We've got an integrator who wants a horizontal-arm coordinate measuring machine, complete with its measuring plate, for a customer's body shop. They check car bodies and press tools there, one side at a time. Bodies are up to 5.2 m long, and the probe has to get 1.4 m in from the plate's edge and work from the plate's surface up to 1.8 m. It carries a probe or sensor of up to 0.5 kg, pointed at any angle. Each straight axis should run at 500 mm/s. Body tolerances are around half a millimetre, so aim for 0.1 mm anywhere in that volume.

The site is fixed. Clear height is 4 m, the bay is 9 by 5.5 m including everything that moves, and the slab takes 15 t of machine. Supply is 230 V, 2.5 kW. The plate's top must sit 550 mm over the floor to meet their fixture trolley, with 22 mm T-slots to DIN 650 for their clamps. The hall is dusty and drifts between 18 and 26 °C. People load fixtures while the machine is live, so walking into the arm mustn't hurt anyone, and nothing may drop or drift if the power fails. The integrator brings the control cabinet, with the servo amplifiers and safety controller, and an area scanner. We give them sockets at floor level.

I expect we'd build about 40 a year, for this integrator and others like it. Price it in the middle of the field: sound where accuracy needs it, plain elsewhere. You know our shop: we're machine builders who mill, weld and fold, the biggest mill travels 1,600 mm and the press brake is 2,500 mm long. I don't want to buy bigger machines for this.

The designer's answer:

**How far it must travel**

I take 6,000 mm along the plate, 1,600 mm across and 2,100 mm up. The spare travel lets the stylus turn and back away at the ends of a body. A long stylus makes touching the plate possible. From the swivel axis to the ball's centre is 317 mm, so with the probe down the ball meets the plate just before the lower limit switch. At the upper switch it is 2,093 mm above the plate.

The arm slides through its carriage. A telescopic arm would have a shorter tail, but it adds a second set of guides to the error. The plain arm's tail reaches 2,673 mm behind the plate's edge and its stylus 1,940 mm in front, 4,613 mm in all, and the bay allows that.

**Where the column runs**

A separate beam in the floor would settle and warm independently of the plate, and that error goes straight into the reading. Rails on top of the plate would cost a strip as deep as the column's foot, 640 mm. I hang the column on the plate's side: two size 35 rails, 270 mm apart in height, on a beam bolted to the plate. The blocks stand 900 mm apart, so the rails need 6,000 + 100 + 900 + 112 = 7,112 mm, and the beam is 7,200 mm long.

A solid iron plate of 7.2 x 1.68 x 0.4 m would weigh 35 t. Cored from below it comes to about 0.7 t per section. The mill's 1,600 mm can't take the whole length, so I make the sections 1,440 mm long. The full width of 1,680 mm doesn't fit it either. So there are fifteen plate sections 560 mm wide, each with a T-slot in its middle, and five beam sections. Dowels locate them, tie rods and straps clamp them, and forty levelling feet carry them. The top and the rail seats are scraped across the seams on site. Sand casting suits this: 800 plate and beam castings a year from two patterns.

**Column and balance**

The vertical rails need 2,100 + 40 + 330 + 84 = 2,554 mm, and I fit 2,640 mm. That makes a core 2,960 mm tall, too long to mill. It is a welded S235 box with a 12 mm guide plate and 6 mm walls, stress-relieved and straightened, and then only its rail lanes and foot are ground. With cladding the machine stands 3,550 mm high.

Slide, arm and head come to about 104 kg, or 1,020 N. The vertical drive gives 750 N, so without balance it couldn't hold them. A 105 kg steel counterweight runs inside the core on two 4 mm ropes. I rule out a ball screw: with 20 mm lead it would turn at 1,500 rpm, and a 32 mm screw 2.7 m long whips well below that. A 25 mm steel-cord belt takes its place, with its strength still to be checked.

**Arm**

The arm is a steel wedge, 167 mm high at the rear and 80 mm at the front of its covered length. When it is fully out, the deep end lies over the runner blocks, where the bending is greatest. An aluminium arm would grow about 0.026 mm/K more than the steel rails under it and bend like a bimetal strip. The sole is 9.5 mm plate and the folded halves are 3 mm. The cast A356 saddle becomes a closed box once its 5 mm cover is screwed on.

**Drives**

| Axis | Needed | Available |
|---|---|---|
| Along | about 1,080 kg at 1 m/s²: 1,080 N | 2.4 N m x 15 / 30 mm, less losses: 1,130 N |
| Up | about 209 kg, balanced, at 2 m/s²: 420 N | 1.27 N m x 15 / 23.9 mm, less losses: 750 N |
| Across | about 64 kg at 2 m/s²: 130 N | 0.48 N m x 25 / 49.5 mm, less losses: 225 N |
| Roll | about 2.6 N m in motion | 2.8 N m |
| Swivel | about 1.9 N m in motion | 2.8 N m |

The masses and head torques are estimates. Friction and the motors' own inertia come on top, but a start lasts half a second at most, and the servo motors peak at almost three times their rated force. At 500 mm/s the vertical axis's motor turns at 3,000 rpm, the other two servo motors at about 2,400 rpm.

Over 7 m a belt would be too springy, so the long axis has a module 2 rack with its teeth down, away from dirt. Its gearbox sits on a rocker, and a 440 N spring presses the pinion in with 440 x 215 / 110 = 860 N. The arm's pinion is split, and springs spread its halves with 110 N at the rack.

From full speed the column stops in 0.5² / (2 x 3.06) = 41 mm at peak force, inside the 50 mm between switch and buffer. If that fails, the hydraulic buffer takes 210 J against 135 J, with the drive off. With the drive still pushing at peak force it would be 135 + 3,300 x 0.025 = 218 J, so that force has to be limited there or a larger buffer fitted.

Both head axes use the same cartridge: carrier, preloaded bearing pair, hollow spindle, optical ring, and a gear motor with a toothed belt. The probe plate sits on three balls and a magnet, so a collision sheds it. At 200 N of pull it tips at 200 x 10 mm = 2.0 N m, and the payload at the ball asks 0.5 x 9.81 x 0.274 = 1.3 N m plus the probe's own weight.

**Measuring apart from driving**

Each straight axis reads its own steel tape scale, so stretch in belt or gears doesn't count as travel. Five temperature sensors on column, arm and beam feed the correction. The arm's sag repeats, so it goes into the error map.

**Covers, cables and dust**

Most covers are 2 mm steel sheet, laser-cut and powder-coated. The tall shells are longer than the press brake, and rolls that long are too thick for 20 mm corners, so each shell is folded as two pieces, at most 1,515 mm long, which are welded together across and ground flush before coating. At 40 a year, printed end caps and guards are cheaper than moulds. A standing fabric band closes the column's slot and passes through the carriage.

Five cables start at floor sockets and run through an energy chain in a trough behind the plate. Its upper run glides on the lower one and, beyond that, on plastic strips, because 3 m of chain can't span freely. Two smaller chains serve carriage and arm, and the leads of swivel axis and probe pass through the hollow spindles.

**Building and servicing**

Plate and beam are levelled and scraped first, then come rails and X carriage. The counterweight goes into the column while that still lies down, onto a parking pin. Then the column is raised, followed by sheave, vertical drive and slide. Saddle, arm and head are next. Only then do the two sides balance, and the pin can be drawn. It goes back in whenever the arm comes off, with the junction box and the far cladding shell behind it removed.

**Check against the brief**

- Volume: met. Travel is 6,000 x 1,600 x 2,100 mm, down to the plate with the probe pointing down. The ball then gets 905 + 700 = 1,605 mm in from the edge, against 1.4 m. A level stylus stops 313 mm above the plate, or 225 mm with the head's offset turned down. Lower features need a tilted stylus.
- 0.5 kg: not shown yet. Roll has only about 7% in hand on estimated masses, so the head has to be weighed and its torque worked out again. Also, an emergency stop of the vertical axis can shake a full load at the tip of a level stylus off its magnet. A short 2 mm steel cord, screwed to probe cup and probe plate, is there to catch it. A drop with full load is to be tested.
- Any angle: missed with the one stylus in the model. Turned back along the arm, the 200 mm stylus can hit it at some roll angles, so the controller bars those poses. A second stylus of 30 mm has to be added to reach them: it ends 42.5 + 8 + 30 + 36 + 30 + 3 = 150 mm from the swivel axis, and the arm starts at 164 mm.
- 500 mm/s: met while the scanner sees nobody, as no servo motor passes its rated 3,000 rpm.
- 0.1 mm: to be tested after mapping. I expect a first natural frequency near 19 Hz, so the arm must settle before a touch.
- Height: met in use, 3,550 mm. Lowering the counterweight into the standing column would take more than the hall's 4 m, so it goes in before the column is raised. Bay: met, about 7.8 x 4.6 m.
- Mass: met at roughly 13 t of 15 t: about 10.5 t of plate, 1.4 t of beam and 1.1 t that travels.
- Supply: rated motor power is 1.32 kW of 2.5 kW. All straight axes at peak force and full speed would take (3,300 + 2,240 + 670) x 0.5 = 3.1 kW, so the controller has to keep their starts to the accelerations in the table. Short peaks are to be tested.
- Plate height and T-slots: met, 550 mm and 22 mm.
- 18 to 26 °C: to be tested with the error map. Dust: to be tested, since the arm's rails have wipers but no bellows.
- People: missed. With someone near, speed drops to 100 mm/s. Stopping then takes 1.6 mm plus about 2 mm of reaction, but the switching edges only switch once their 4 mm chamber is pressed shut. They cover the arm's flanks, not head or column. So the safety controller holds all axes still while an area scanner sees anyone within reach of arm, head or column, and measuring waits. One scanner alone can't see past the plate, so their number and fields have to be worked out with the integrator.
- Power failure: met for the axes with the ropes whole, as all five have spring brakes; the head's hold 0.015 x 150 x 40 / 16 = 5.6 N m against 2.6 N m. If both ropes parted, the vertical brake would have to hold 1,020 N alone. Through a 12:1 gearbox it would give only 955 N, so the gearbox is 15:1: 1.9 x 15 / 23.9 mm = 1,192 N, with the motor at its rated 3,000 rpm for 500 mm/s. The belt has to be checked for that, and for the motor's peak of 2,240 N. The brake then stops 209 kg at 5.7 m/s², so a full payload asks 0.5 x 15.5 x 0.274 = 2.1 N m, leaves its magnet and hangs on the cord. Nothing may drop, so this is a miss until the magnet pulls harder or its balls stand wider.
- Our machines: met for the mill, as no milled piece exceeds it, and for the brake, as the tall shells are folded as two. Grinding the column's lanes takes almost 3 m, so the grinder is still to be checked.
- Price: not costed. It has to be worked out from quotes before the first order.

One more trade-off: above about 2.4 kN of thrust the long axis's pinion lifts against its spring until a keeper screw stops it, roughly 0.2 mm. That happens only in hard braking.

**An arm that can still fall or crush**

Besides the open points above, two things hold up release. One is the number and fields of the scanners, which the model that follows doesn't have. The other is the check of the vertical belt, on which the arm hangs if both ropes part.

design.py (build123d, millimetres) builds the pieces and their assembly, and ends with product, the parts list, where each made piece names the folder of its shop programs. Its other words: bodies: what moves as one, the first standing still; joins: how the copies of a body hold; joints: a tree, each at 0 in the pose drawn; stops: copies that meet at the end of a range; couples: gears, screws, belts and cables; followers: pushed along until they touch; cables: drawn only; order: each copy with the way it comes from, and how far; show: about six seconds of the product at work; stands: false if it is held, hung or bolted down; mounted: what a wall, door or bench holds; pushed: stays until it is moved on; slings: cloth or cord fast to two bodies; yearly: how many are made in a year; spec: the ratings, loads, sizes and flows of such a product; drives: what moves each axis; tools: tool points with their payload; tolerances: datums, sizes and fits that matter, by piece. Part 1 of 6:

FILE: design.py
"""Horizontal-arm coordinate measuring machine, guided on the side of its measuring plate.

z is up, x runs along the arm toward the probe, y along the plate: the X axis lies along y, the Y axis along x.
"""
import math
from functools import cache
from types import SimpleNamespace as Sizes

from build123d import *


UP, DOWN, FORE, AFT, FAR, NEAR = (0, 0, 1), (0, 0, -1), (1, 0, 0), (-1, 0, 0), (0, 1, 0), (0, -1, 0)

X_STROKE, Z_STROKE, Y_STROKE = (-3000, 3000), (-1115, 985), (-900, 700)  # between the limit switches
X_OVER, Z_OVER, Y_OVER = 50, 20, 15  # from switch to buffer: the way to stop from full speed
X_TRAVEL = X_STROKE[1] + X_OVER
Z_DOWN, Z_UP = Z_OVER - Z_STROKE[0], Z_STROKE[1] + Z_OVER
Y_IN, Y_OUT = Y_OVER - Y_STROKE[0], Y_STROKE[1] + Y_OVER
MID = 235  # the column's middle, along the plate
FOOT_LEVEL, ARM_LEVEL, ARM_Y = 585, 1925, -131  # underside of the column, underside and middle of the arm
HANG = 60  # the arm's underside hangs so far below the slide plate's zero
RISE = ARM_LEVEL + HANG - FOOT_LEVEL
SHEET = 2  # all steel covers; they are too large to tumble, so their cut edges are broken by hand, in the flat
PRESS, SLIP, GLUE_GAP = 0.02, 0.03, 0.04  # on the diameter of pressed, sliding and glued seats
DRAFT, CORE_DRAFT, CAST_STOCK = 1, 1.5, 3  # sand castings
EDGE_BREAK = 0.3  # of all open edges; on the iron castings it is milled

# ---- Bought units
RAIL_35 = Sizes(w=34, h=29, waist=25, pitch=80, screw=8, sink=12, top=55, gap=7.5, block_w=70, block_l=112, steel=80, holes=50, thread=8, deep=12)
RAIL_25 = Sizes(w=23, h=22, waist=16.6, pitch=60, screw=6, sink=9, top=40, gap=5.5, block_w=48, block_l=84, steel=58, holes=35, thread=6, deep=8)
RAIL_15 = Sizes(w=15, h=15, waist=11, pitch=60, screw=4, sink=5.3, top=28, gap=4.3, block_w=34, block_l=61, steel=39, holes=26, thread=4, deep=5)
X_DRIVE = Sizes(ratio=15, gear_d=90, gear_l=110, pilot=68, circle=80, thread=6, screws=4, shaft=22, shaft_l=42, key=(6, 6, 32), frame=80, motor_l=165)
Z_DRIVE = Sizes(ratio=15, gear_d=90, gear_l=85, pilot=68, circle=80, thread=6, screws=4, shaft=22, shaft_l=55, key=(6, 6, 32), frame=60, motor_l=125)
Y_DRIVE = Sizes(ratio=25, gear_d=60, gear_l=62, pilot=40, circle=52, thread=5, screws=4, shaft=14, shaft_l=46, key=(5, 5, 25), frame=40, motor_l=115)
HEAD_DRIVE = Sizes(ratio=150, gear_d=22, gear_l=36, pilot=10, circle=17, thread=2, screws=2, shaft=6, shaft_l=21, key=None, frame=22, motor_l=48)
BEARING_6804 = Sizes(bore=20, ring=23.8, d=32, w=7)
BEARING_6004 = Sizes(bore=20, ring=27, d=42, w=12)
CIRCLIP = Sizes(groove=19, t=1.2, slot=1.3, lug=4, back=2.6)  # DIN 471 for a 20 mm shaft
HUB_CIRCLIP = Sizes(groove=30.3, t=1.5, slot=1.6, lug=5.2, back=3.6)  # DIN 471 for a 32 mm shaft
SHOULDER_SCREW = Sizes(d=12, l=20, thread=10, b=16, neck=7.9, neck_l=3, head=18, k=8, key=6)  # ISO 7379
READER = Sizes(l=44, w=16, h=26, holes=32)
SWITCH = Sizes(l=34, w=12, h=23, holes=24)
X_PAIR, Z_PAIR, Y_PAIR = Sizes(lane=40, apart=100), Sizes(lane=30, apart=40), Sizes(lane=-38, apart=40)  # an axis's two limit switches, beside its reader: further apart than it can overrun
SENSOR_GAP, SENSOR_GRIP, LEAD_HOLE = 28, 19, 11  # seat to track; the plug on a sensor's lead passes the hole
SCALE_W, SCALE_T = 12, 1
CAM_L, CAM_W, CAM_T, CAM_HOLES, CAM_SHORT = 90, 12, 3, 60, 3  # a switch trips when the cam is so far short of its middle
STOP = Sizes(l=80, w=30, h=35, grip=24, holes=(-26, 0, 26))
BUFFER = Sizes(d=28, l=26, thread=6, stud=10, axis=20)  # an elastomer profile damper for the Z axis, with room to bulge
X_BUFFER = Sizes(d=25, pitch=1.5, tail=40, body=67, stroke=25, reach=100, rod=8, button=20, nut=(30, 8), axis=33)  # hydraulic, from its holder's face
Y_BUFFER = Sizes(d=10, pitch=1, tail=39, body=6, stroke=10, reach=18, rod=3, button=6, nut=(12, 4), axis=14)
X_HOLDER = Sizes(l=190, w=40, h=50, grip=22, holes=(-28, 0, 28))
Y_HOLDER = Sizes(l=40, w=14, h=22, post=12, foot=8, holes=(-13.5, -1))
Y_STOP = Sizes(l=36, w=14, h=20, grip=8, holes=(-9, 9))
STANDOFF_L = 90
TERMINAL = Sizes(l=120, w=20, h=18, poles=10, holes=110)
SIGNAL_TERMINAL = Sizes(l=67, w=16, h=12, poles=14, holes=59)
RING_TERMINAL_BARE_HOLE, RING_TERMINAL_BARE_B, RING_TERMINAL_BARE_T, RING_TERMINAL_BARE_L = 5.3, 8.5, 1.7, 20
RING_TERMINAL_BARE_TUBE, RING_TERMINAL_BARE_INNER, RING_TERMINAL_BARE_BARREL = 4.8, 3.1, 7
SOCKET = Sizes(flange=31, d=25, holes=24.6)  # circular connector, shell size 16
INTERFACE = Sizes(l=120, w=80, h=36, holes=140)
STOP_BUTTON = Sizes(d=22, hole=22.3, collar=29.5, collar_h=11, head=40, head_h=19, rise=39, nut=29, nut_h=6, neck=13, deep=47, block=(10, 38))

# ---- Measuring plate and guide beam
PLATE_TOP, PLATE_H, PLATE_SKIN = 550, 400, 45
MODULE, MODULES = 1440, 5  # sections that the mill can take
SECTION_W, ROWS = 560, 3
PLATE_WALL, PLATE_RIB, PLATE_END, PLATE_LEDGE, PLATE_RELIEF = 25, 22, 31, 45, 6
RIB_PITCH, POCKET_R, POCKET_FILLET = 360, 40, 12
SLOT_W, SLOT_NECK, SLOT_FOOT, SLOT_DEPTH, SLOT_SPINE = 22, 22, 37, 38, 80  # T-slot DIN 650, 22 wide
GROOVE_DEPTH = 10
BOLT_DOWN = Sizes(d=8.5, head=20, sink=8)  # holes that bolt a casting to the mill's table
DRAIN_Y = (-580, -500, -180, 180, 500, 580)  # in the T-slot they drain it
BEAM_BOLT_Y, BEAM_BOLT_Z = (-640, -300, 300, 640), (-115, -240)
BEAM_W, BEAM_FACE, BEAM_FLANGE, BEAM_WEB, BEAM_RIB = 140, 50, 30, 45, 50
TIE_Y, TIE_Z, TIE_L, TIE_IN = 400, (-100, -310), 1740, 30  # the rods lie beside a rib, and their nuts are drawn to 150 N m
FOOT_D, FOOT_IN, FOOT_X, BEAM_FOOT_X = 140, 36, 254, 95
PLATE_DOWEL_X, PLATE_DOWEL_Z, BEAM_DOWEL_X, SIDE_DOWEL_Z = 200, -24, 100, -205
DOWEL_SLOT, DOWEL_DEPTH = 2, 23  # a seam's second dowel sets the height only: its slot is so much longer than wide
STRAP = Sizes(l=80, w=70, t=20, holes=(40, 37), beam_x=92)  # under each cross joint
X_RAIL_Z, X_BLOCK_Y, SHOULDER = (-80, -350), 450, 6  # below the plate's top
X_RACK = Sizes(m=2, teeth=1145, w=24, h=24, holes=240)
X_PINION = Sizes(m=2, teeth=30, face=24, hub_d=40, hub_l=12, set_z=30, bore=X_DRIVE.shaft, key=6, keyway=2.8)
X_RACK_Z, X_RACK_HOLE = -176, 9  # the rack's back
X_STOP_Z, X_SCALE_Z = -145, -308
HOOD = Sizes(z=-298, w=20, out=25, t=2, pitch=600)  # over the X scale
BACKLASH = 0.08  # off each tooth; the rocker takes it up on X, the scissor gear on Y
BEAM_EARTH_Y, BEAM_SENSOR_Y, SLEEPER_EARTH_X = -265, -235, 82

# ---- Floor trough and X chain
TROUGH_X, TROUGH_COUNT, TROUGH_L, TROUGH_W, TROUGH_H = -970, 4, 1800, 134, 80  # together as long as the beam
GLIDE = Sizes(count=2, l=1500, gap=8, w=45, h=30, ledge=12, play=3, lead=6, pitch=300, slot=8)  # strips on both walls, beyond the chain's fixed end
SLEEPER_L, SLEEPER_W, SLEEPER_T, SLEEPER_PITCH, TROUGH_HOLES = 240, 40, 20, 750, 104
X_CHAIN = Sizes(h=45, w=80, r=75, pitch=56, first=1580, second=1620, slope=0, tapped=False, sunk=5)  # the upper run glides over the sunk screws of the fixed end
X_LOOP_Y = 1730
CHAIN_WALL, CHAIN_END, CHAIN_CHEEK, CHAIN_HOLES = 1.5, 34, 10, (10, 25)
SOCKET_IN, SOCKET_ROWS, SOCKET_PITCH, BRACKET_T = 30, (32, 72), 38, 3  # at the trough's near end, out of the chain's way
DRIVER_X, DRIVER_Y, DRIVER_TOP, DRIVER_BOTTOM = -1030, 60, -145, -416

# ---- X carriage, from the underside of the column
CARRIAGE_FACE, CARRIAGE_T, CARRIAGE_H, CARRIAGE_WING = -5, 30, 435, 600
DECK_END, DECK_HALF, DECK_T, CHEEK_Y, CHEEK_T = -650, 222, 40, 140, 14
LIP_OUT, LIP_H, CAST_FILLET, DECK_TOE, CHEEK_TOE = 4, 80, 8, 65, 50  # the lip rests on the upper runner blocks
X_SEAT, X_SPOT, X_GEAR_WAY = 5, -34, 96  # gearbox seat, block screws' seats, and the gearbox's way through the wing
WING_BOLTS = [(y, z) for y in (-250, 250) for z in (-130, -380)]  # they bolt the casting to the mill's table
ROCKER = Sizes(t=19.9, half=60, lever=28, level=27, pivot=-110, keeper=78, spring=105, lift=0.4)  # from the pinion's axis
MESH_SPRING = Sizes(d=16, wire=3, coils=6, free=39, fitted=32)  # 440 N, and 860 N at the pinion
SPRING_POST = Sizes(l=50, w=20, gap=4, holes=32)
X_GUARD = Sizes(d=98, l=31, wall=2.5, ears=54, closed=3, rim=25)
BAR_END, BAR_EDGE, BAR_HOLES = 25, 10, 70  # of a sensor bar, beyond its switches

# ---- Column core
GRIND = 0.3  # taken off ground faces
# Core and arm are longer than the mill. They are stitch-welded in a jig, from both sides in turn, stress-relieved at 600 C and
# straightened on the press until their seats are flat within 0.25; the wheel then takes the most that it can
WELD_STOCK = 0.5
FLANGE_X, FLANGE_HALF, FLANGE_T = (-700, -60), 227, 25 - WELD_STOCK
FLANGE_BOLTS, FLANGE_BOLT_Y, JACK_X = (-110, -230, -350, -470, -590), 185, (-75, -630)
GUIDE_Y, GUIDE_T, CORE_T, BACK_Y = 92, 12, 6, 372
CORE_FRONT, CORE_FOOT, CORE_HEAD, CORE_H = -64, -690, -520, 2960
WEB_X, REAR_INSET = (-95, -411), 20
WEB_TABS, TAB_L, TAB_SLOT, TAB_PLAY = (400, 1100, 1800, 2500), 60, 9, 0.2  # the slots' inner edges set the width of the counterweight's shaft; weld fills the rest
Z_RAIL_X, Z_RAIL_L, Z_RAIL_MID = (-130, -390), 2640, 1400  # the front rail is the master
Z_SCALE_X, Z_STOP_X, BELT_X, SHAFT_X = -172, -281, -325, -250
IDLER_Z, Z_DRIVE_Z, ECCENTRIC = 72, 2885, 3
PULLEY = Sizes(teeth=30, pitch=5, d=46.6, flange=51, lip=1.5, w=30, hub_d=38, hub_l=8, off=5, bore=Z_DRIVE.shaft, key=Z_DRIVE.key[0])  # HTD 5M
BELT_W, BELT_T, BELT_SQUEEZE, JAW_GROOVE = 25, 1.5, 0.2, (3, 2.2)  # the belt's back, and width and depth of the grooves for its teeth
SLEEVE_FLATS = (17, 6)  # for a spanner
SHEAVE_R, SHEAVE_W, SHEAVE_Z, ROPE_D, ROPE_X = 82, 28, 2815, 4, 9
CHEEK = Sizes(t=12, boss=4, boss_d=26, h=110, holes=80)
WEIGHT_TOP, WEIGHT_SIZE, WEIGHT_BOLT = 1540, (280, 100, 420), 90
PARK = Sizes(x=-195, z=1400, down=60, d=16, hole=17, l=400, stow=(-290, FLANGE_BOLT_Y))  # with the slide so far down, a pin through core, weight and slide locks them for service
ADJUSTER = Sizes(stud=60, shelf=20, step=33, above=15)  # the ropes' ends on the belt anchor
ROLLER_D, ROLLER_W, ROLLER_PLAY, ROLLER_PLATE, ROLLER_LUG = 40, 16, 3, (290, 110, 20), 40
Z_CHAIN = Sizes(h=25, w=50, r=70, pitch=30, first=680, second=550, slope=0, tapped=False, sunk=0)
Z_LOOP_Z, Z_CHAIN_Y, ANGLE_LEG, ANGLE_T, ANGLE_L = 910, 55, 40, 4, 40
MOTOR_WAY = (BELT_X, Z_DRIVE_Z - 60, 40)  # hole for the Z motor's leads
BAND_X, BAND_Y, BAND_T, HOLDER_Z, HOLDER_H = (-290, -90), 31, 1, (56, 2912), 20  # the band stands still
HOLDER_HOLES = (154, 100)  # between the screws of the lower and the upper holder; the bridge's tongue passes between the lower ones
SILL = Sizes(w=173, t=1.5, bottom=3, gap=1)  # at the slot's foot, just clear of the foot flange

# ---- Cladding
CLAD_W, CLAD_BOTTOM, CLAD_TOP, CLAD_R = 470, 5, 2965, 20
CLAD_SPLIT = 1450  # the tall shells are longer than the press brake: each is folded as two pieces and welded here
CLAD_FOOT, CLAD_HEAD, PLINTH_TOP, SEAM, SEAM_Y = -890, -550, 70, 1, 280
SLOT_X = (-255, -100)
SLOT_COVER_LIP, STIFFENER = 12, Sizes(x=-370, w=40, h=20, wall=2, z=(140, 2880))  # the stiffener lies behind the slot's edge
PLUG_AT, PLUG_HOLE = (-72, -371), 40  # in the foot covers, over the runner blocks
FRONT_FLAT, FRONT_TURN, FRONT_LAND = 30, 72, 6  # a narrow flat lies between corner and bulge
NEAR_POSTS = ((-640, 120), (-470, 120), (-612, 1000), (-540, 1900), (-495, 2900), (-385, 2900))
FAR_POSTS = ((-200, 1900), (-540, 1900), (-200, 2900), (-495, 2900))
BOX_POSTS = ((-200, 130), (-640, 130), (-200, 850), (-600, 850))
PLINTH_POSTS, FRONT_POST_X, FRONT_POST_Z = ((-640, 50), (-470, 50)), -80, (50, 1000, 1900, 2900)
SKIRT_X, SKIRT_TOP, SKIRT_BOTTOM, SKIRT_LEAN, SKIRT_END = -878, 22, -350, 19, -540
NOSE_ROOT, NOSE_TIP, NOSE_OUT, NOSE_BEND, NOSE_DROP = -594, -193, 475, 72, 340
BOX_X, BOX_DEPTH, BOX_TOP, BOX_LIP = (-820, -105), 200, 930, 24
WINDOW = Sizes(x=-700, z=260, w=130, h=90, r=20, lining=3, lip=2)  # cable way into the box
MOUNT_X, MOUNT_Z, MOUNT_OFF, MOUNT_T = (-580, -240), (190, 790), 10, 3
STOP_BUTTON_X, STOP_BUTTON_Z = -282, 850  # on the door

# ---- Z carriage, from the underside of the arm; the slide plate and what lies behind it, from the plate's zero
SLIDE_X, SLIDE_Y, SLIDE_Z, Z_BLOCK_Z = (-425, -62), (28, 52), (-150, 270), (-105, 225)
RECESS_Y, Z_SENSOR_Z, ANCHOR_Z, ANCHOR_END, ANCHOR_Y, JAW_T = 35, 150, (20, 100), -230, 91, 10
BRIDGE_X, BRIDGE_Y, BRIDGE_Z, BRIDGE_GROOVE = (-345, -62), (8, 28), (-98, 120), 14  # below this, a tongue backs the neck
UPRIGHT_X, UPRIGHT_TOP = (-250, -105), 450
BOARD_Z, BOARD_SIZE, BOARD_HOLES, BOARD_OFF, LAMP_PITCH = 275, (96, 84, 1.6), (86, 74), 8, 18
NECK_X, NECK_BOLTS, NECK_HOLE = (-246, -110), ((-224, -70), (-132, -70), (-224, -135), (-132, -135)), (-178, -95, 32)
SADDLE_X, SADDLE_Y, SADDLE_Z = (-748, -100), (-188, -40), (-158, -28)
SADDLE_COVER = Sizes(t=5, bend=7.5, holes=(-730, -640, -555, -470, -385, -310, -245, -160), rib_y=-150, rib_z=-70)  # closes the saddle into a box
SADDLE_DECK, SADDLE_WALL, SADDLE_BOSS, SADDLE_RIB, SADDLE_RIBS = 13, 12, 22, 14, (-741, -600, -330, -107)
RIB_HOLE, MOTOR_HOLE = (-90, -80, 22), (-169, -100, 12)  # cable ways through the ribs
TAB_END, TAB_Y, TAB_DROP, Y_SEAT = -845, (-161, -146), 76, -158
Y_DRIVE_X, Y_DRIVE_Z, Y_BLOCK_X, Y_SENSOR_X = -805, -65, (-705, -278), -480
Y_PINION = Sizes(m=1.5, teeth=66, face=8.5, hub_d=32, hub_l=17.5, set_z=22, bore=Y_DRIVE.shaft, key=5, keyway=2.3)
SCISSOR = Sizes(face=8.4, r=32, pocket=(11, 19, 4.2), corner=1.6)  # the Y pinion's loose half, and the pockets of its three springs
SCISSOR_PIN = Sizes(hole=4.5, r=40)  # a fitter's 4 mm pin holds the two halves wound until the rack is in mesh
SCISSOR_SPRING = Sizes(d=8, wire=1.2, coils=7, free=22, fitted=16)  # 58 N each, and 110 N at the rack
Y_GUARD = Sizes(l=112, w=27, wall=3, z=(-100, 22), rim=8.5, ear=27, holes=(-27, 15), hole_y=-21)  # from the saddle's top, over the pinion
HOUSING_X, HOUSING_Y, HOUSING_Z = (-870, -85), (-195, -28), (-160, -20)
HOUSING_R, HOUSING_STEP = 18, (-118, -35)  # its round rear corner, and the step in its front one
MOTOR_CAP = Sizes(d=84, l=150, wall=2.5, ears=50, turn=45, rows=16, slots=9, pitch=12, slot=(10, 4))
TUBE_X, TUBE_Z, TUBE_END, TUBE_WALL = (-165, -105), (350, 450), -169, 3
Y_LOOP_X, Y_CHAIN_IN = -775, 22
SPACER_D, SPACER_WALL = 14, 2.5

# ---- Arm, from its middle plane
ARM_X, ARM_HALF, SOLE_T, ARM_T = (-1640, 726), 55, 10 - WELD_STOCK, 3
COVER_X, ARM_REAR_H, ARM_FRONT_H = (-1510, 610), 167, 80
Y_RAIL_Y, Y_RAIL_L, Y_RAIL_MID = 37, 2180, -385  # the far rail is the master
Y_RACK = Sizes(m=1.5, teeth=358, w=17, h=17, holes=250)
Y_SCALE_Y, Y_STOP_Y, Y_HOLDER_X, ARM_SENSOR = 19, -21.5, -756, (637, -21)
ARM_CABLE_HOLE, EDGE_LEAD_X, SERVICE_X = (-237, 40), 590, (626, 712)
LIP_HEIGHT, PANEL_T, EDGE_Z, EDGE_OUT = 38, 3, (45, 70), 16
ARM_TROUGH_T = 1.5  # steel, so that it grows with the arm
ARM_TROUGH_SLOT = 3  # its screws' slots are so much longer than wide
FRONT_PLATE = Sizes(t=12, bottom=-17, top=114, recess=2)
CAP_HALF, CAP_BOTTOM, CAP_STEP, CAP_WALL = 61, -17, 12, 3
REAR_CAP = Sizes(tail=-1760, crest=-1670, top=220, floor=-1590, corner=18, pad=5)
FRONT_CAP = Sizes(end=741, top=120, band=35, raised=3)

# ---- Articulating head, along each axis from the mouth of its housing
HEAD_Z, ROLL_X, SWIVEL_X, SWIVEL_Y = 53, 802, 905, 46
HEAD_D, HEAD_BORE, HEAD_BOLT_R, HEAD_MOTOR_R = 104, 86, 47, 30.85  # the motor stands where a belt of 50 teeth is taut
DISC_T, SPIGOT, HUB_D, HUB_L, HUB_BORE = 6, 2, 38, 26, 28.5
MOTOR_PULLEY = Sizes(teeth=16, pitch=3, d=14.5, flange=18, lip=0.8, w=11.5, hub_d=13, hub_l=5, off=6.5, bore=HEAD_DRIVE.shaft, key=None)  # 3GT
SPINDLE_PULLEY = Sizes(teeth=40, pitch=3, d=37.4, flange=None, lip=0, w=10.5, hub_d=32, hub_l=6, off=7.5, bore=20, key=None)  # 3GT
HEAD_BELT_Z, HEAD_BELT_W, HEAD_BELT_T = 7.75, 9, 1.2
MOTOR_PLATE = Sizes(w=20, l=44, t=2, corner=4, sunk=4, holes=34, slide=1)
SPINDLE_Z, SPINDLE_BORE, NOSE_FLAT, FLAT_Z, SET_Z = (-42, 42), 10, 9, (18, 38), 33
BUSH = Sizes(d=11, z=26, l=8, r=2.6, leads=(2.5, 2, 3))  # grips the leads in a spindle's nose
CUP_Z, CUP_FLOOR, CUP_BORE, NECK_BOLT_R, NECK_PILOT = 6.4, 24, 82, 36, 30
RACE_SPACER = Sizes(bore=20.1, d=23.5)  # between a spindle's inner rings
NOSE_D, CUP_SEAT, FLAT_TURNS = 19.98, 20, (0, 90)  # pulley and cup slide onto a spindle's nose; two set screws clamp the cup on its flats
DRAG = Sizes(r=44.5, groove=4.2, deep=1.9, w=3.9, t=4, shoe=12, carrier=35, cup=174)  # a shoe between two arc grooves (half angles) stops an axis at 185 degrees each way
SWIVEL_L, HEAD_COVER_T, HEAD_COVER_CHAMFER = 92, 13, 9
PROBE_CUP = Sizes(d=96, end=66, edge=5, flat=42, axis=42)
MAGNET_D, MAGNET_L, MAGNET_GAP, MAGNET_BED, CONTACT_D = 32, 20, 0.03, 0.3, 4  # the magnet is glued while a foil as thick as the gap holds it off the seated plate
BALL_D, BALL_SEAT, BALL_R, BALL_SUNK, SEAT_GROOVE, GROOVE_START = 5, 4.97, 20, 0.3, 5.4, 19  # V-grooves of 90 degrees
PROBE_PLATE, PROBE_PLATE_FLAT, PROBE_STUD = (48, 8), 17.5, 6
EXTENSION, PROBE = (13, 30), (25, 36)
CORD_EYE = Sizes(d=7, w=4, t=4, l=10, cord=2, deep=5)  # on both ends of the cord that catches a shed probe
STYLUS, STYLUS_HOLDER = (4.5, 200, 6), Sizes(thread=4, stud=5, d=7, l=10)  # stem, length and ball: it reaches the plate

# ---- Sizes that follow from these
GUIDE_BACK, RAIL_SEAT = GUIDE_Y + GUIDE_T, GUIDE_Y + WELD_STOCK
X_CAM_Z, Y_CAM_Y, SADDLE_FOOT = X_SCALE_Z + X_PAIR.lane, Y_SCALE_Y + Y_PAIR.lane, SADDLE_Z[0] + SADDLE_COVER.t
Z_LANES = [(Z_SCALE_X - Z_PAIR.lane - CAM_W / 2 - 2, Z_RAIL_X[0] + RAIL_25.w / 2 + 8), (Z_RAIL_X[1] - RAIL_25.w / 2 - 1, Z_RAIL_X[1] + RAIL_25.w / 2 + 1)]  # ground
SHAFT_Y = (GUIDE_BACK + BACK_Y) / 2
SHEAVE_Y, ROPE_Y = SHAFT_Y - SHEAVE_R, SHAFT_Y - 2 * SHEAVE_R
BELT_Y = GUIDE_Y - PULLEY.off - PULLEY.w / 2
ANCHOR_X = BELT_X + PULLEY.d / 2 + BELT_T
X_PINION_Y = 54.5 * math.pi * X_RACK.m  # under a gap of the rack
X_PINION_Z = X_RACK_Z - X_RACK.h + X_RACK.m - X_PINION.m * X_PINION.teeth / 2 + round(BACKLASH / math.tan(math.radians(20)) - 0.05, 1)  # pressed in until both flanks bear
Y_RACK_X = Y_DRIVE_X + 23 * math.pi * Y_RACK.m
X_STOP_Y = X_TRAVEL + X_HOLDER.l / 2 + X_BUFFER.reach + STOP.l / 2
GLIDE_LIP = (TROUGH_W - X_CHAIN.w) / 2 - SHEET - GLIDE.play
SCISSOR_TURN = math.degrees(2 * BACKLASH / (Y_PINION.m * Y_PINION.teeth))  # each half of the Y pinion bears on one flank
ARM_SLOPE = math.degrees(math.atan2(ARM_REAR_H - ARM_FRONT_H, COVER_X[1] - COVER_X[0]))
CLAD_LEAN = math.atan2(CLAD_HEAD - CLAD_FOOT, CLAD_TOP - CLAD_BOTTOM)
SLOT_MID, ROLL_L = sum(SLOT_X) / 2, ROLL_X - ARM_X[1] - FRONT_PLATE.t + FRONT_PLATE.recess
REAR_LEAN = math.atan2(CORE_HEAD - CORE_FOOT, CORE_H - FLANGE_T)
TUBE_SIZE = (TUBE_X[1] - TUBE_X[0], TUBE_Z[1] - TUBE_Z[0])
NECK_END = SWIVEL_X - HEAD_D / 2 - ROLL_X
BALL_LIFT = BALL_D / math.sqrt(2) - SEAT_GROOVE / 2 - BALL_SUNK
MAGNET_IN = MAGNET_L + MAGNET_GAP - BALL_LIFT


def arm_top(x):
    return ARM_REAR_H - (x - COVER_X[0]) * math.tan(math.radians(ARM_SLOPE))


def clad_rear(z):
    return CLAD_FOOT + (z - CLAD_BOTTOM) * math.tan(CLAD_LEAN)


def skirt_rear(z):
    return SKIRT_X + (SKIRT_TOP - z) * math.tan(math.radians(SKIRT_LEAN))


Y_CHAIN = Sizes(h=36, w=60, pitch=30, first=TUBE_X[0] + Y_CHAIN_IN - Y_LOOP_X, second=500, slope=ARM_SLOPE, tapped=True, sunk=0)
Y_CHAIN.r = (TUBE_Z[0] + TUBE_WALL - arm_top(Y_LOOP_X) - (ARM_TROUGH_T + Y_CHAIN.h / 2) / math.cos(math.radians(ARM_SLOPE)) + Y_CHAIN.h / 2) / (1 + 1 / math.cos(math.radians(ARM_SLOPE)))


# ======================================================================== Features
def facing(point, way, along=None):
    """A place whose z points the given way."""
    return Plane(origin=point, x_dir=along, z_dir=way).location


def spaced(count, pitch):
    return [(i - (count - 1) / 2) * pitch for i in range(count)]


def ring(radius, count, start=0):
    return [(radius * math.cos(a), radius * math.sin(a)) for a in (math.radians(start + 360 * i / count) for i in range(count))]


def slab(x, y, z, mode=Mode.ADD):
    """A block between two values of each coordinate."""
    with Locations((sum(x) / 2, sum(y) / 2, sum(z) / 2)):
        Box(abs(x[1] - x[0]), abs(y[1] - y[0]), abs(z[1] - z[0]), mode=mode)


def disc(d, z, at=(0, 0), mode=Mode.ADD):
    with Locations((*at, sum(z) / 2)):
        Cylinder(d / 2, abs(z[1] - z[0]), mode=mode)


def drill(places, d, depth):
    """Holes into the work, against the z of each place."""
    with Locations(*places):
        Cylinder(d / 2, depth, align=(Align.CENTER, Align.CENTER, Align.MAX), mode=Mode.SUBTRACT)


def wall(plane, t, *corners, radius=0, mode=Mode.ADD):
    """A flat wall on a plane; its corners are points of the plane, or of the piece."""
    with BuildSketch(plane) as outline:
        Polygon(*[c if len(c) == 2 else tuple(plane.to_local_coords(Vector(c)))[:2] for c in corners], align=None)
        if radius:
            fillet(outline.vertices(), radius)
    extrude(outline.sketch, amount=t, dir=plane.z_dir, mode=mode)


def turned(*profile):
    """A body of revolution about z, from (diameter, z) corners."""
    with BuildSketch(Plane.XZ) as half:
        Polygon(*[(d / 2, z) for d, z in profile], align=None)
    revolve(half.sketch, Axis.Z)


def fold(plane, a, b, angle, t, r):
    """Bends the sheet that lies left of the edge a-b. Gives the plane beyond the bend: x runs from b to a, y away from the bend."""
    a, b = (plane.from_local_coords(p) for p in (a, b))
    hinge = Axis(b + plane.z_dir * (t + r if angle > 0 else -r), (a - b) if angle > 0 else (b - a))
    edge = Face(Wire.make_polygon([a, b, b + plane.z_dir * t, a + plane.z_dir * t]))
    revolve(edge, hinge, abs(angle))
    return Plane(origin=Vertex(b).rotate(hinge, abs(angle)).center(), x_dir=a - b, z_dir=plane.z_dir.rotate(Axis((0, 0, 0), hinge.direction), abs(angle)))


def flange(plane, a, b, angle, t, r, length, flare=(0, 0)):
    """A bend and the flange beyond it, which may widen at its ends b and a."""
    leg, width = fold(plane, a, b, angle, t, r), math.dist(a, b)
    wall(leg, t, (0, 0), (width, 0), (width + flare[1], length), (-flare[0], length))
    return leg


def pocket(plane, x, y, depth, corner, floor):
    """The sand of a cast pocket: drafted, with round corners and a filleted floor."""
    with BuildPart() as sand:
        with BuildSketch(plane):
            with Locations((sum(x) / 2, sum(y) / 2)):
                RectangleRounded(abs(x[1] - x[0]), abs(y[1] - y[0]), corner)
        extrude(amount=depth, taper=CORE_DRAFT)
        fillet(sand.edges().group_by(Axis(plane.origin, plane.z_dir))[-1], floor)
    return sand.part


# ======================================================================== Fasteners
PITCH = {2: 0.4, 3: 0.5, 4: 0.7, 5: 0.8, 6: 1, 8: 1.25, 10: 1.5, 12: 1.75, 16: 2, 20: 2.5, 24: 3}
CLEARANCE = {2: 2.4, 3: 3.4, 4: 4.5, 5: 5.5, 6: 6.6, 8: 9, 10: 11, 12: 13.5, 16: 17.5, 20: 22}
COUNTERBORE = {2: 4.4, 3: 6.5, 4: 8, 5: 10, 6: 11, 8: 15, 10: 18, 12: 20}
HEX_KEY = {2: 1.5, 3: 2.5, 4: 3, 5: 4, 6: 5, 8: 6, 10: 8, 12: 10, 16: 14}
CAP_HEAD = {2: 3.8, 3: 5.5, 4: 7, 5: 8.5, 6: 10, 8: 13, 10: 16, 12: 18, 16: 24}
BUTTON_HEAD = {3: 5.7, 4: 7.6, 5: 9.5, 6: 10.5}
CLINCH = {4: (5.4, 7.9, 2), 5: (6.4, 8.7, 2), 6: (8.7, 11, 4)}  # shank, body and height of a nut
WASHERS = {5: (5.3, 10, 0.6), 8: (8.4, 16, 1.6), 20: (21, 37, 3)}  # bore, outside and thickness
NUTS = {6: (10, 5.2), 20: (30, 18), 24: (36, 21.5)}  # across flats and height
NORM = {"Cap screw": "ISO4762", "Button screw": "ISO7380", "Countersunk screw": "ISO10642", "Set screw": "ISO4026", "Dowel": "ISO2338"}
CAP, BUTTON, SUNK, SET, DOWEL = NORM
HERE = [Location()]


class Fasteners:
    """Like screws or dowels of one joint. The z of each place points out of the work from where the head bears
    (from the top of a dowel); grip is the thickness clamped, and the pattern stands once in each frame."""

    every = []

    def __init__(self, body, kind, d, length, grip, places, frames):
        self.body, self.kind, self.d, self.length, self.grip, self.places, self.frames = body, kind, d, length, grip, places, frames
        size = f"{d}x{length}" if kind == DOWEL else f"M{d}x{length}"
        self.name, self.bought = f"{kind} {size}", f"{NORM[kind]} {size}"
        first = sum(len(other.copies) for other in Fasteners.every if other.name == self.name)
        self.copies = [f"{self.name}-{first + i + 1}" for i in range(len(frames) * len(places))]
        Fasteners.every.append(self)

    def at(self, frames, down=0):
        return [frame * place * Pos(0, 0, -down) for frame in frames for place in self.places]

    def clear(self, frames=HERE, sink=0, spot=None):
        """Clearance holes, with a counterbore or spot face where the head is sunk."""
        drill(self.at(frames), CLEARANCE[self.d], self.grip)
        if sink:
            drill(self.at(frames, -sink), spot or COUNTERBORE[self.d], sink)
        if self.kind == SUNK:
            with Locations(*self.at(frames, -1)):
                Cone(0, 1.12 * self.d + 1, 1.12 * self.d + 1, align=(Align.CENTER, Align.CENTER, Align.MAX), mode=Mode.SUBTRACT)

    def tapped(self, frames=HERE, depth=None):
        """Tapped holes in the piece under the grip, four pitches deeper than the screws reach."""
        drill(self.at(frames, self.grip), self.d, depth or math.ceil(self.length - self.grip + 4 * PITCH[self.d]))

    def reamed(self, frames=HERE, tight=0, flat=False):
        """Dowel holes on both sides of the joint; one side grips."""
        d, point = self.d - tight, 0 if flat else 0.3 * self.d
        with BuildPart(mode=Mode.PRIVATE) as hole:
            turned((0, 3 + point), (d, 3), (d, -self.length - 3), (0, -self.length - 3 - point))
        add([place * hole.part for place in self.at(frames)], mode=Mode.SUBTRACT)


class ClinchNuts:
    """The nuts behind a sheet, t thick, that is too thin for the threads of a joint's screws."""

    every = []

    def __init__(self, screws, t):
        self.body, self.d, self.t, self.name = screws.body, screws.d, t, f"Clinch nut M{screws.d}"
        self.places = [place * Rot(180, 0, 0) for place in screws.at(screws.frames, screws.grip + t)]
        first = sum(len(other.copies) for other in ClinchNuts.every if other.name == self.name)
        self.copies = [f"{self.name}-{first + i + 1}" for i in range(len(self.places))]
        ClinchNuts.every.append(self)

    def holes(self, frame):
        """Their holes in a piece that stands at frame."""
        drill(inside(frame, self.places), CLINCH[self.d][0], self.t)


@cache
def make_fastener(kind, d, length):
    with BuildPart() as fastener:
        if kind == DOWEL:
            disc(d, (0, length))
            chamfer(fastener.edges().filter_by(GeomType.CIRCLE), d / 10)
        else:
            disc(d, (-length, 0))
            top = {CAP: d, BUTTON: 0.55 * d}.get(kind, 0)
            if kind == CAP:
                disc(CAP_HEAD[d], (0, top))
            if kind == BUTTON:
                with BuildSketch(Plane.XZ):
                    with BuildLine():
                        rim = Polyline((0.4 * d, top), (0, top), (0, 0), (BUTTON_HEAD[d] / 2, 0), (BUTTON_HEAD[d] / 2, 0.08 * d))
                        RadiusArc(rim @ 1, rim @ 0, -d)
                    make_face()
                revolve()
            if kind == SUNK:
                turned((0, 0), (2.24 * d, 0), (d, -0.62 * d), (0, -0.62 * d))
            with BuildSketch(Plane.XY.offset(top)):
                RegularPolygon(HEX_KEY[d] / 2 if kind == CAP else 0.28 * d, 6, major_radius=False)
            extrude(amount=-0.5 * d, mode=Mode.SUBTRACT)
    return fastener.part


def fitted(name):
    """Every copy of one screw or dowel, in its place."""
    return [place * make_fastener(f.kind, f.d, f.length) for f in Fasteners.every if f.name == name for place in f.at(f.frames, f.length if f.kind == DOWEL else 0)]


def looking(way, points):
    return [facing(point, way) for point in points]


def inside(frame, places=HERE):
    """Places as seen from a frame."""
    return [frame.inverse() * place for place in places]


def carried(frame, places):
    return [frame * place for place in places]


def rail_holes(rail, length):
    return spaced(int((length - 16) // rail.pitch) + 1, rail.pitch)


def rail_pattern(rail, length):
    return looking(UP, [(x, 0, rail.h - rail.sink) for x in rail_holes(rail, length)])


def block_pattern(rail, grip):
    return looking(UP, [(x, y, rail.top + grip) for x in spaced(2, rail.holes) for y in spaced(2, rail.holes)])


def drive_holes(drive):
    return ring(drive.circle / 2, drive.screws, 180 / drive.screws)


def drive_pattern(drive, grip):
    return looking(UP, [(x, y, grip) for x, y in drive_holes(drive)])


def chain_end(chain, run):
    """The end of a chain's first or second run: x points out of the chain, y away from the loop."""
    return Pos(chain.first, chain.r) if run == 1 else Rot(0, 0, -chain.slope) * Pos(chain.second, -chain.r) * Rot(180, 0, 0)


def chain_pattern(chain, run, side, off=0, rows=CHAIN_HOLES, cheeks=(-1, 1)):
    """Screws through an end connector, with their heads on its outer (1) or inner (-1) face."""
    return carried(chain_end(chain, run), looking((0, side, 0), [(-row, side * (chain.h / 2 + off), c * (chain.w - CHAIN_CHEEK) / 2) for row in rows for c in cheeks]))


def sensor_pattern(pair):
    """Screws of a reader at the origin and two limit switches beside it."""
    switches = [(x + hole, pair.lane) for x in spaced(2, pair.apart) for hole in spaced(2, SWITCH.holes)]
    return looking(UP, [(x, y, SENSOR_GRIP) for x, y in [(x, 0) for x in spaced(2, READER.holes)] + switches])


def beyond(stroke, pair):
    """Where the two limit cams of a stroke stand: each trips the nearer switch at the stroke's end."""
    lead = (pair.apart + CAM_L) / 2 + CAM_SHORT
    return stroke[0] - lead, stroke[1] + lead


def switches_at(seat, pair):
    return [seat * Pos(x, pair.lane) for x in spaced(2, pair.apart)]


def in_row(sizes):
    """The screws of a block, along its middle."""
    return looking(UP, [(x, 0, sizes.grip) for x in sizes.holes])


# ======================================================================== Where the links and their parts stand
CARRIAGE, COLUMN = Pos(0, MID, FOOT_LEVEL), Pos(0, 0, FOOT_LEVEL)
SLIDE, ARM = Pos(0, 0, ARM_LEVEL), Pos(0, ARM_Y, ARM_LEVEL)
SLIDE_PLATE = SLIDE * Pos(0, 0, HANG)
TRACK = Pos(0, MID, PLATE_TOP)
BEAMS = [TRACK * Pos(0, y) for y in spaced(MODULES, MODULE)]
SECTIONS = [beam * Pos(BEAM_W + (row + 0.5) * SECTION_W, 0) for beam in BEAMS for row in range(ROWS)]
TIES = [facing((BEAM_W + ROWS * SECTION_W, y, z), FORE) for y in (-TIE_Y, TIE_Y) for z in TIE_Z]
SEAMS = [section * Pos(-SECTION_W / 2, 0) for section in SECTIONS]
FEET = [Pos(x, side * y, -PLATE_H) for x, y in ((BEAM_FOOT_X, TIE_Y), *[(BEAM_W + (row + 0.5) * SECTION_W + FOOT_X, RIB_PITCH) for row in range(ROWS)]) for side in (-1, 1)]
STRAP_ENDS = [facing((0, y, -PLATE_H), DOWN, FORE) for y in spaced(2, MODULE)]
STRAPS = [beam * Pos(x, 0) * STRAP_ENDS[1] for beam in BEAMS[:-1] for x in (STRAP.beam_x, *[BEAM_W + (row + 0.5) * SECTION_W for row in range(ROWS)])]


def on_beam(y, z):
    return TRACK * facing((BEAM_FACE, y, z), AFT, FAR)


def on_guide(x, z, off=0):
    return COLUMN * facing((x, GUIDE_Y - off, z), NEAR, UP)


def on_band(z, y):
    return COLUMN * facing((sum(BAND_X) / 2, y, z), NEAR, FORE)


def on_sole(x, y):
    return ARM * facing((x, y, 0), DOWN, FORE)


X_RAIL_L = MODULES * MODULE
X_RAILS = [on_beam(0, z) for z in X_RAIL_Z]
X_BLOCKS = [on_beam(y, z) for z in X_RAIL_Z for y in (-X_BLOCK_Y, X_BLOCK_Y)]
X_RACK_AT = TRACK * facing((BEAM_FACE - X_RACK.w / 2, 0, X_RACK_Z), DOWN, FAR)
X_STOPS = [on_beam(y, X_STOP_Z) for y in (-X_STOP_Y, X_STOP_Y)]
X_CAMS = [on_beam(y, X_CAM_Z) for y in beyond(X_STROKE, X_PAIR)]
HOODS = [on_beam(y, HOOD.z) * Rot(0, 0, 180) for y in spaced(MODULES, MODULE)]
X_HOLDER_AT = TRACK * facing((CARRIAGE_FACE, 0, X_STOP_Z), FORE, FAR)
X_BUFFERS = [facing((side * X_HOLDER.l / 2, 0, X_BUFFER.axis), (side, 0, 0), FAR) for side in (-1, 1)]
X_BAR_T = BEAM_FACE - CARRIAGE_FACE - SENSOR_GAP
X_SENSORS = TRACK * facing((BEAM_FACE - SENSOR_GAP, 0, X_SCALE_Z), FORE, FAR)
X_GEAR = TRACK * facing((X_SEAT, X_PINION_Y, X_PINION_Z), FORE, UP)
X_PINION_AT = X_GEAR * Pos(0, 0, BEAM_FACE - 3 - X_SEAT) * Rot(180, 0, 0)
X_GUARD_AT = X_GEAR * Pos(0, 0, CARRIAGE_FACE + ROCKER.t - X_SEAT)
ROCKER_AT = TRACK * facing((CARRIAGE_FACE, X_PINION_Y, X_PINION_Z), FORE, FAR)
ROCKER_PINS = [Pos(x, ROCKER.level) for x in (ROCKER.pivot, ROCKER.keeper)]
MESH_SPRING_AT = facing((ROCKER.spring, ROCKER.level - ROCKER.lever / 2, SPRING_POST.w / 2), NEAR)
SPRING_POST_AT = ROCKER_AT * Pos(ROCKER.spring, ROCKER.level + ROCKER.lever / 2 + SPRING_POST.gap + SPRING_POST.w / 2)
TROUGHS = [Pos(TROUGH_X, MID + y, SLEEPER_T) for y in spaced(TROUGH_COUNT, TROUGH_L)]
SLEEPERS = [trough * Pos(0, y, -SLEEPER_T) for trough in TROUGHS for y in spaced(3, SLEEPER_PITCH)]
X_CHAIN_AT = facing((TROUGH_X, X_LOOP_Y, SLEEPER_T + SHEET + X_CHAIN.h / 2 + X_CHAIN.r), AFT, NEAR)
GLIDES = [Pos(TROUGH_X + side * (TROUGH_W / 2 - SHEET), X_LOOP_Y - X_CHAIN.second - (i + 0.5) * GLIDE.l, SLEEPER_T + SHEET + X_CHAIN.h - GLIDE.ledge) * Rot(0, 0, 90 * side)
          for i in range(GLIDE.count) for side in (-1, 1)]
SOCKET_Y = TROUGHS[0].position.Y - TROUGH_L / 2 + SOCKET_IN
SOCKET_BRACKET = Pos(TROUGH_X, SOCKET_Y, SLEEPER_T + SHEET)
SOCKETS = [facing((x, 0, z), NEAR, FORE) for z, count in zip(SOCKET_ROWS, (3, 2)) for x in spaced(3, SOCKET_PITCH)[:count]]  # the Y, Z and X motors; signals and 24 V

Z_RAILS = [on_guide(x, Z_RAIL_MID, -WELD_STOCK) for x in Z_RAIL_X]
Z_BLOCKS = [on_guide(x, RISE + z, -WELD_STOCK) for x in Z_RAIL_X for z in Z_BLOCK_Z]
Z_STOPS = [on_guide(Z_STOP_X, RISE + ANCHOR_Z[0] - Z_DOWN - BUFFER.l - STOP.l / 2), on_guide(Z_STOP_X, RISE + ANCHOR_Z[1] + Z_UP + BUFFER.l + STOP.l / 2)]
Z_CAMS = [on_guide(Z_SCALE_X - Z_PAIR.lane, RISE + Z_SENSOR_Z + z, -WELD_STOCK) for z in beyond(Z_STROKE, Z_PAIR)]
Z_BAR_T = RAIL_SEAT - SLIDE_Y[1] - SENSOR_GAP
Z_SENSORS = SLIDE_PLATE * facing((Z_SCALE_X, RAIL_SEAT - SENSOR_GAP, Z_SENSOR_Z), FAR, DOWN)
Z_GEAR = on_guide(BELT_X, Z_DRIVE_Z, -GUIDE_T)
PULLEY_AT, IDLER_AT, SLEEVE_AT = on_guide(BELT_X, Z_DRIVE_Z, PULLEY.off), on_guide(BELT_X, IDLER_Z, PULLEY.off), on_guide(BELT_X, IDLER_Z)
SHEAVE_AT = COLUMN * facing((SHAFT_X, SHEAVE_Y, SHEAVE_Z), FORE, FAR)
CHEEKS = [SHEAVE_AT * Rot(turn, 0, 0) * Pos(0, 0, SHEAVE_W / 2) for turn in (0, 180)]
AXLE_GROOVE = SHEAVE_W / 2 + CHEEK.boss + CHEEK.t
WEIGHT = COLUMN * Pos(SHAFT_X, SHAFT_Y, WEIGHT_TOP)
ROLLER_PLATES = [WEIGHT, WEIGHT * Pos(0, 0, -WEIGHT_SIZE[2] - 2 * ROLLER_PLATE[2]) * Rot(180, 0, 0)]

ROLLER_X, ROLLER_Y = (WEB_X[0] - WEB_X[1] - CORE_T - ROLLER_D - ROLLER_PLAY) / 2, (BACK_Y - GUIDE_BACK - ROLLER_D - ROLLER_PLAY) / 2
ROLLERS = [Rot(0, 0, turn) * place for turn in (0, 180) for place in (facing((ROLLER_X, ROLLER_PLATE[1] / 2, -ROLLER_PLATE[2] / 2), FAR), facing((-ROLLER_LUG / 2, ROLLER_Y, -ROLLER_PLATE[2] / 2), AFT))]
WEIGHT_ROPES = [Pos(x, 0) for x in (-ROPE_X, ROPE_X)]
ANCHOR = SLIDE_PLATE * Pos(ANCHOR_X, SLIDE_Y[1], ANCHOR_Z[0])
ANCHOR_SIZE = (ANCHOR_END - ANCHOR_X, ANCHOR_Y - SLIDE_Y[1], ANCHOR_Z[1] - ANCHOR_Z[0])
ANCHOR_ROPES = [Pos(SHAFT_X + x - ANCHOR_X, ROPE_Y - SLIDE_Y[1], ADJUSTER.shelf) for x in (-ROPE_X, ROPE_X)]
ANCHOR_BUFFERS = [facing((Z_STOP_X - ANCHOR_X, GUIDE_Y - BUFFER.axis - SLIDE_Y[1], z), way) for z, way in ((0, DOWN), (ANCHOR_SIZE[2], UP))]
PARKING = COLUMN * facing((PARK.x, BACK_Y + CORE_T, PARK.z), FAR)
Z_CHAIN_AT = COLUMN * facing((SLIDE_X[0] - Z_CHAIN.h / 2 - Z_CHAIN.r, Z_CHAIN_Y, Z_LOOP_Z), FAR, UP)
Z_ANGLE = COLUMN * Pos(SLIDE_X[0] - Z_CHAIN.h - 2 * Z_CHAIN.r - ANGLE_T, GUIDE_Y, Z_LOOP_Z + Z_CHAIN.second - ANGLE_L / 2 + 2)
HOLDERS = [COLUMN * facing((SLOT_MID, GUIDE_Y, z), NEAR, way) for z, way in zip(HOLDER_Z, (FORE, AFT))]
BAND_MID = sum(BAND_X) / 2 - SLOT_MID
BOX_Y = CLAD_W + SHEET
BOX_STUDS = [facing((x, CLAD_W, z), FAR) for x in (MOUNT_X[0] + 15, MOUNT_X[1] - 15) for z in (MOUNT_Z[0] + 15, MOUNT_Z[1] - 15)]
MOUNT = COLUMN * facing((MOUNT_X[0], CLAD_W + MOUNT_OFF + MOUNT_T, MOUNT_Z[0]), FAR, UP)
TERMINALS = [Pos(z, 50) for z in (110, 250)]
INTERFACES = [Pos(430, x) for x in (90, 230)]
STOP_BUTTON_AT = COLUMN * facing((STOP_BUTTON_X, CLAD_W + BOX_DEPTH, STOP_BUTTON_Z), FAR, FORE)
PLUGS = [COLUMN * Pos(PLUG_AT[0], y, SHEET) for y in (PLUG_AT[1], CLAD_W - PLUG_AT[1])]

UPRIGHT = SLIDE * facing((SLOT_MID, BRIDGE_Y[0], BOARD_Z), NEAR, FORE)
BOARD = UPRIGHT * Pos(0, 0, SHEET - BOARD_OFF - BOARD_SIZE[2])
BOARD_POSTS = [(x, y) for x in spaced(2, BOARD_HOLES[0]) for y in spaced(2, BOARD_HOLES[1])]
LAMPS = [(x, 0) for x in spaced(4, LAMP_PITCH)]
TUBE = SLIDE * facing((sum(TUBE_X) / 2, BRIDGE_Y[0] - SHEET, sum(TUBE_Z) / 2), NEAR, FORE)
TUBE_L = BRIDGE_Y[0] - SHEET - TUBE_END
Y_CHAIN_AT = ARM * facing((Y_LOOP_X, 0, TUBE_Z[0] + TUBE_WALL + Y_CHAIN.h / 2 - Y_CHAIN.r), NEAR, FORE)
Y_GEAR = SLIDE * facing((Y_DRIVE_X, Y_SEAT, Y_DRIVE_Z), FAR, UP)
Y_PINION_AT = Y_GEAR * Pos(0, 0, ARM_Y - Y_PINION.face - Y_SEAT) * Rot(0, 0, SCISSOR_TURN)
SCISSOR_AT = Y_PINION_AT * Pos(0, 0, Y_PINION.face) * Rot(0, 0, -2 * SCISSOR_TURN)
SCISSOR_SPRINGS = [Rot(0, 0, turn) * facing((SCISSOR.r, -SCISSOR_SPRING.fitted / 2, 0), FAR) for turn in (0, 120, 240)]
Y_GUARD_AT = ARM * Pos(Y_DRIVE_X, 0, SADDLE_Z[1])
MOTOR_CAP_AT = SLIDE * facing((Y_DRIVE_X, HOUSING_Y[0], Y_DRIVE_Z), NEAR, FORE) * Rot(0, 0, -MOTOR_CAP.turn)
Y_SENSORS = ARM * Pos(Y_SENSOR_X, Y_SCALE_Y, SADDLE_Z[1])
Y_RAILS = [on_sole(Y_RAIL_MID, y) for y in (-Y_RAIL_Y, Y_RAIL_Y)]
Y_BLOCKS = [on_sole(x, y) for y in (-Y_RAIL_Y, Y_RAIL_Y) for x in Y_BLOCK_X]
Y_CAMS = [on_sole(Y_SENSOR_X - x, Y_CAM_Y) for x in beyond(Y_STROKE, Y_PAIR)]
Y_REACH = Y_HOLDER.l / 2 + Y_BUFFER.reach
Y_HOLDERS = [ARM * facing((x, Y_STOP_Y, SADDLE_Z[1]), UP, way) for x, way in ((Y_HOLDER_X, AFT), (ARM_X[1] - Y_IN - Y_REACH, FORE))]
Y_END_STOP = on_sole(Y_HOLDER_X - Y_REACH - Y_OUT - Y_STOP.l / 2, Y_STOP_Y)
Y_BUFFER_AT = facing((Y_HOLDER.l / 2, 0, Y_BUFFER.axis), FORE, UP)
ARM_BACK = ARM * Pos(COVER_X[0], 0, ARM_REAR_H) * Rot(0, ARM_SLOPE, 0)
COVER_L = COVER_X[1] - COVER_X[0]
ARM_TROUGH_AT = ARM_BACK * Pos(COVER_L / 2, 0) * Rot(0, 0, 90)
ARM_CABLE_AT = ARM * Pos(ARM_CABLE_HOLE[0], 0, arm_top(ARM_CABLE_HOLE[0])) * Rot(0, ARM_SLOPE, 0) * Pos(0, 0, ARM_TROUGH_T)
FLANKS = [ARM * Pos(sum(COVER_X) / 2, 0) * Rot(0, 0, turn) * Pos(0, ARM_HALF) for turn in (180, 0)]
PANELS = [ARM * facing((COVER_X[0], y, EDGE_Z[1]), NEAR, FORE) for y in (-ARM_HALF, ARM_HALF + PANEL_T)]
PANEL_HOLES = [(x, (arm_top(COVER_X[0] + x) - EDGE_Z[1] - 6) / 2) for x in (30, 580, 1130, 1680)]
HEAD_TERMINAL = ARM * Pos(670, 0, SOLE_T)
FRONT_PLATE_AT = ARM * facing((ARM_X[1], 0, HEAD_Z), FORE, FAR)

ROLL = ARM * facing((ROLL_X, 0, HEAD_Z), FORE, FAR)
SWIVEL = ARM * facing((SWIVEL_X, SWIVEL_Y, HEAD_Z), FAR, FORE)
CARTRIDGES = [ROLL, SWIVEL]
SPINDLES = [ROLL * Rot(0, 0, -90), SWIVEL * Rot(0, 0, 180)]
HEAD_GEAR = Pos(HEAD_MOTOR_R, 0, DISC_T - MOTOR_PLATE.sunk)
MOTOR_PULLEYS = [frame * Pos(HEAD_MOTOR_R, 0, MOTOR_PULLEY.off) for frame in CARTRIDGES]
SPINDLE_PULLEYS = [frame * Pos(0, 0, SPINDLE_PULLEY.off) for frame in SPINDLES]
HEAD_BEARINGS = [Pos(0, 0, DISC_T - BEARING_6804.w), Pos(0, 0, -HUB_L)]
STOP_SHOES = [frame * Pos(0, 0, (DISC_T + CUP_Z - DRAG.t) / 2) for frame in CARTRIDGES]
PROBE_SEAT = facing((0, PROBE_CUP.flat, PROBE_CUP.axis), FAR, UP)
BALLS = [Pos(x, y) for x, y in ring(BALL_R, 3)]
PROBE_AT = SWIVEL * PROBE_SEAT * Pos(0, 0, BALL_LIFT)
STYLUS_AT = PROBE_AT * Pos(0, 0, PROBE_PLATE[1] + EXTENSION[1] + PROBE[1])
CORD_SEATS = [SWIVEL * facing((12, 15, PROBE_CUP.end), UP, FORE), PROBE_AT * facing((0, 17, PROBE_PLATE[1]), UP, FAR)]

# ======================================================================== The screwed and dowelled joints
# Set screws, shoulder screws, the mesh spring's screw, rope ends, buffers, guide rollers and the spindle nuts go in with thread locker.
F = Fasteners
PLATE_DOWELS = F("base", DOWEL, 16, 50, 25, looking(FAR, [(x, MODULE / 2 + 25, PLATE_DOWEL_Z) for x in (-PLATE_DOWEL_X, PLATE_DOWEL_X)]), SECTIONS[:-ROWS])
BEAM_DOWELS = F("base", DOWEL, 16, 50, 25, looking(FAR, [(BEAM_DOWEL_X, MODULE / 2 + 25, z) for z in X_RAIL_Z]), BEAMS[:-1])
SIDE_DOWELS = F("base", DOWEL, 16, 40, 20, looking(FORE, [(20, y, SIDE_DOWEL_Z) for y in (-TIE_Y, TIE_Y)]), SEAMS)
STRAP_SCREWS = F("base", CAP, 12, 40, STRAP.t, looking(UP, [(x, y, STRAP.t) for x in spaced(2, STRAP.holes[0]) for y in spaced(2, STRAP.holes[1])]), STRAPS)
HOOD_SCREWS = F("base", SUNK, 3, 8, HOOD.t, looking(UP, [(x, (HOOD.w + HOOD.t) / 2, HOOD.t) for x in spaced(3, HOOD.pitch)]), HOODS)
X_RAIL_SCREWS = F("base", CAP, 8, 30, RAIL_35.h - RAIL_35.sink, rail_pattern(RAIL_35, X_RAIL_L), X_RAILS)
X_RACK_SCREWS = F("base", CAP, 6, 35, X_RACK.w, looking(AFT, [(BEAM_FACE - X_RACK.w, y, X_RACK_Z - X_RACK_HOLE) for y in spaced(6, X_RACK.holes)]), BEAMS)
CAM_PATTERN = looking(UP, [(x, 0, CAM_T) for x in spaced(2, CAM_HOLES)])
X_STOP_SCREWS = F("base", CAP, 10, 45, STOP.grip, in_row(STOP), X_STOPS)
X_CAM_SCREWS = F("base", SUNK, 3, 8, CAM_T, CAM_PATTERN, X_CAMS)
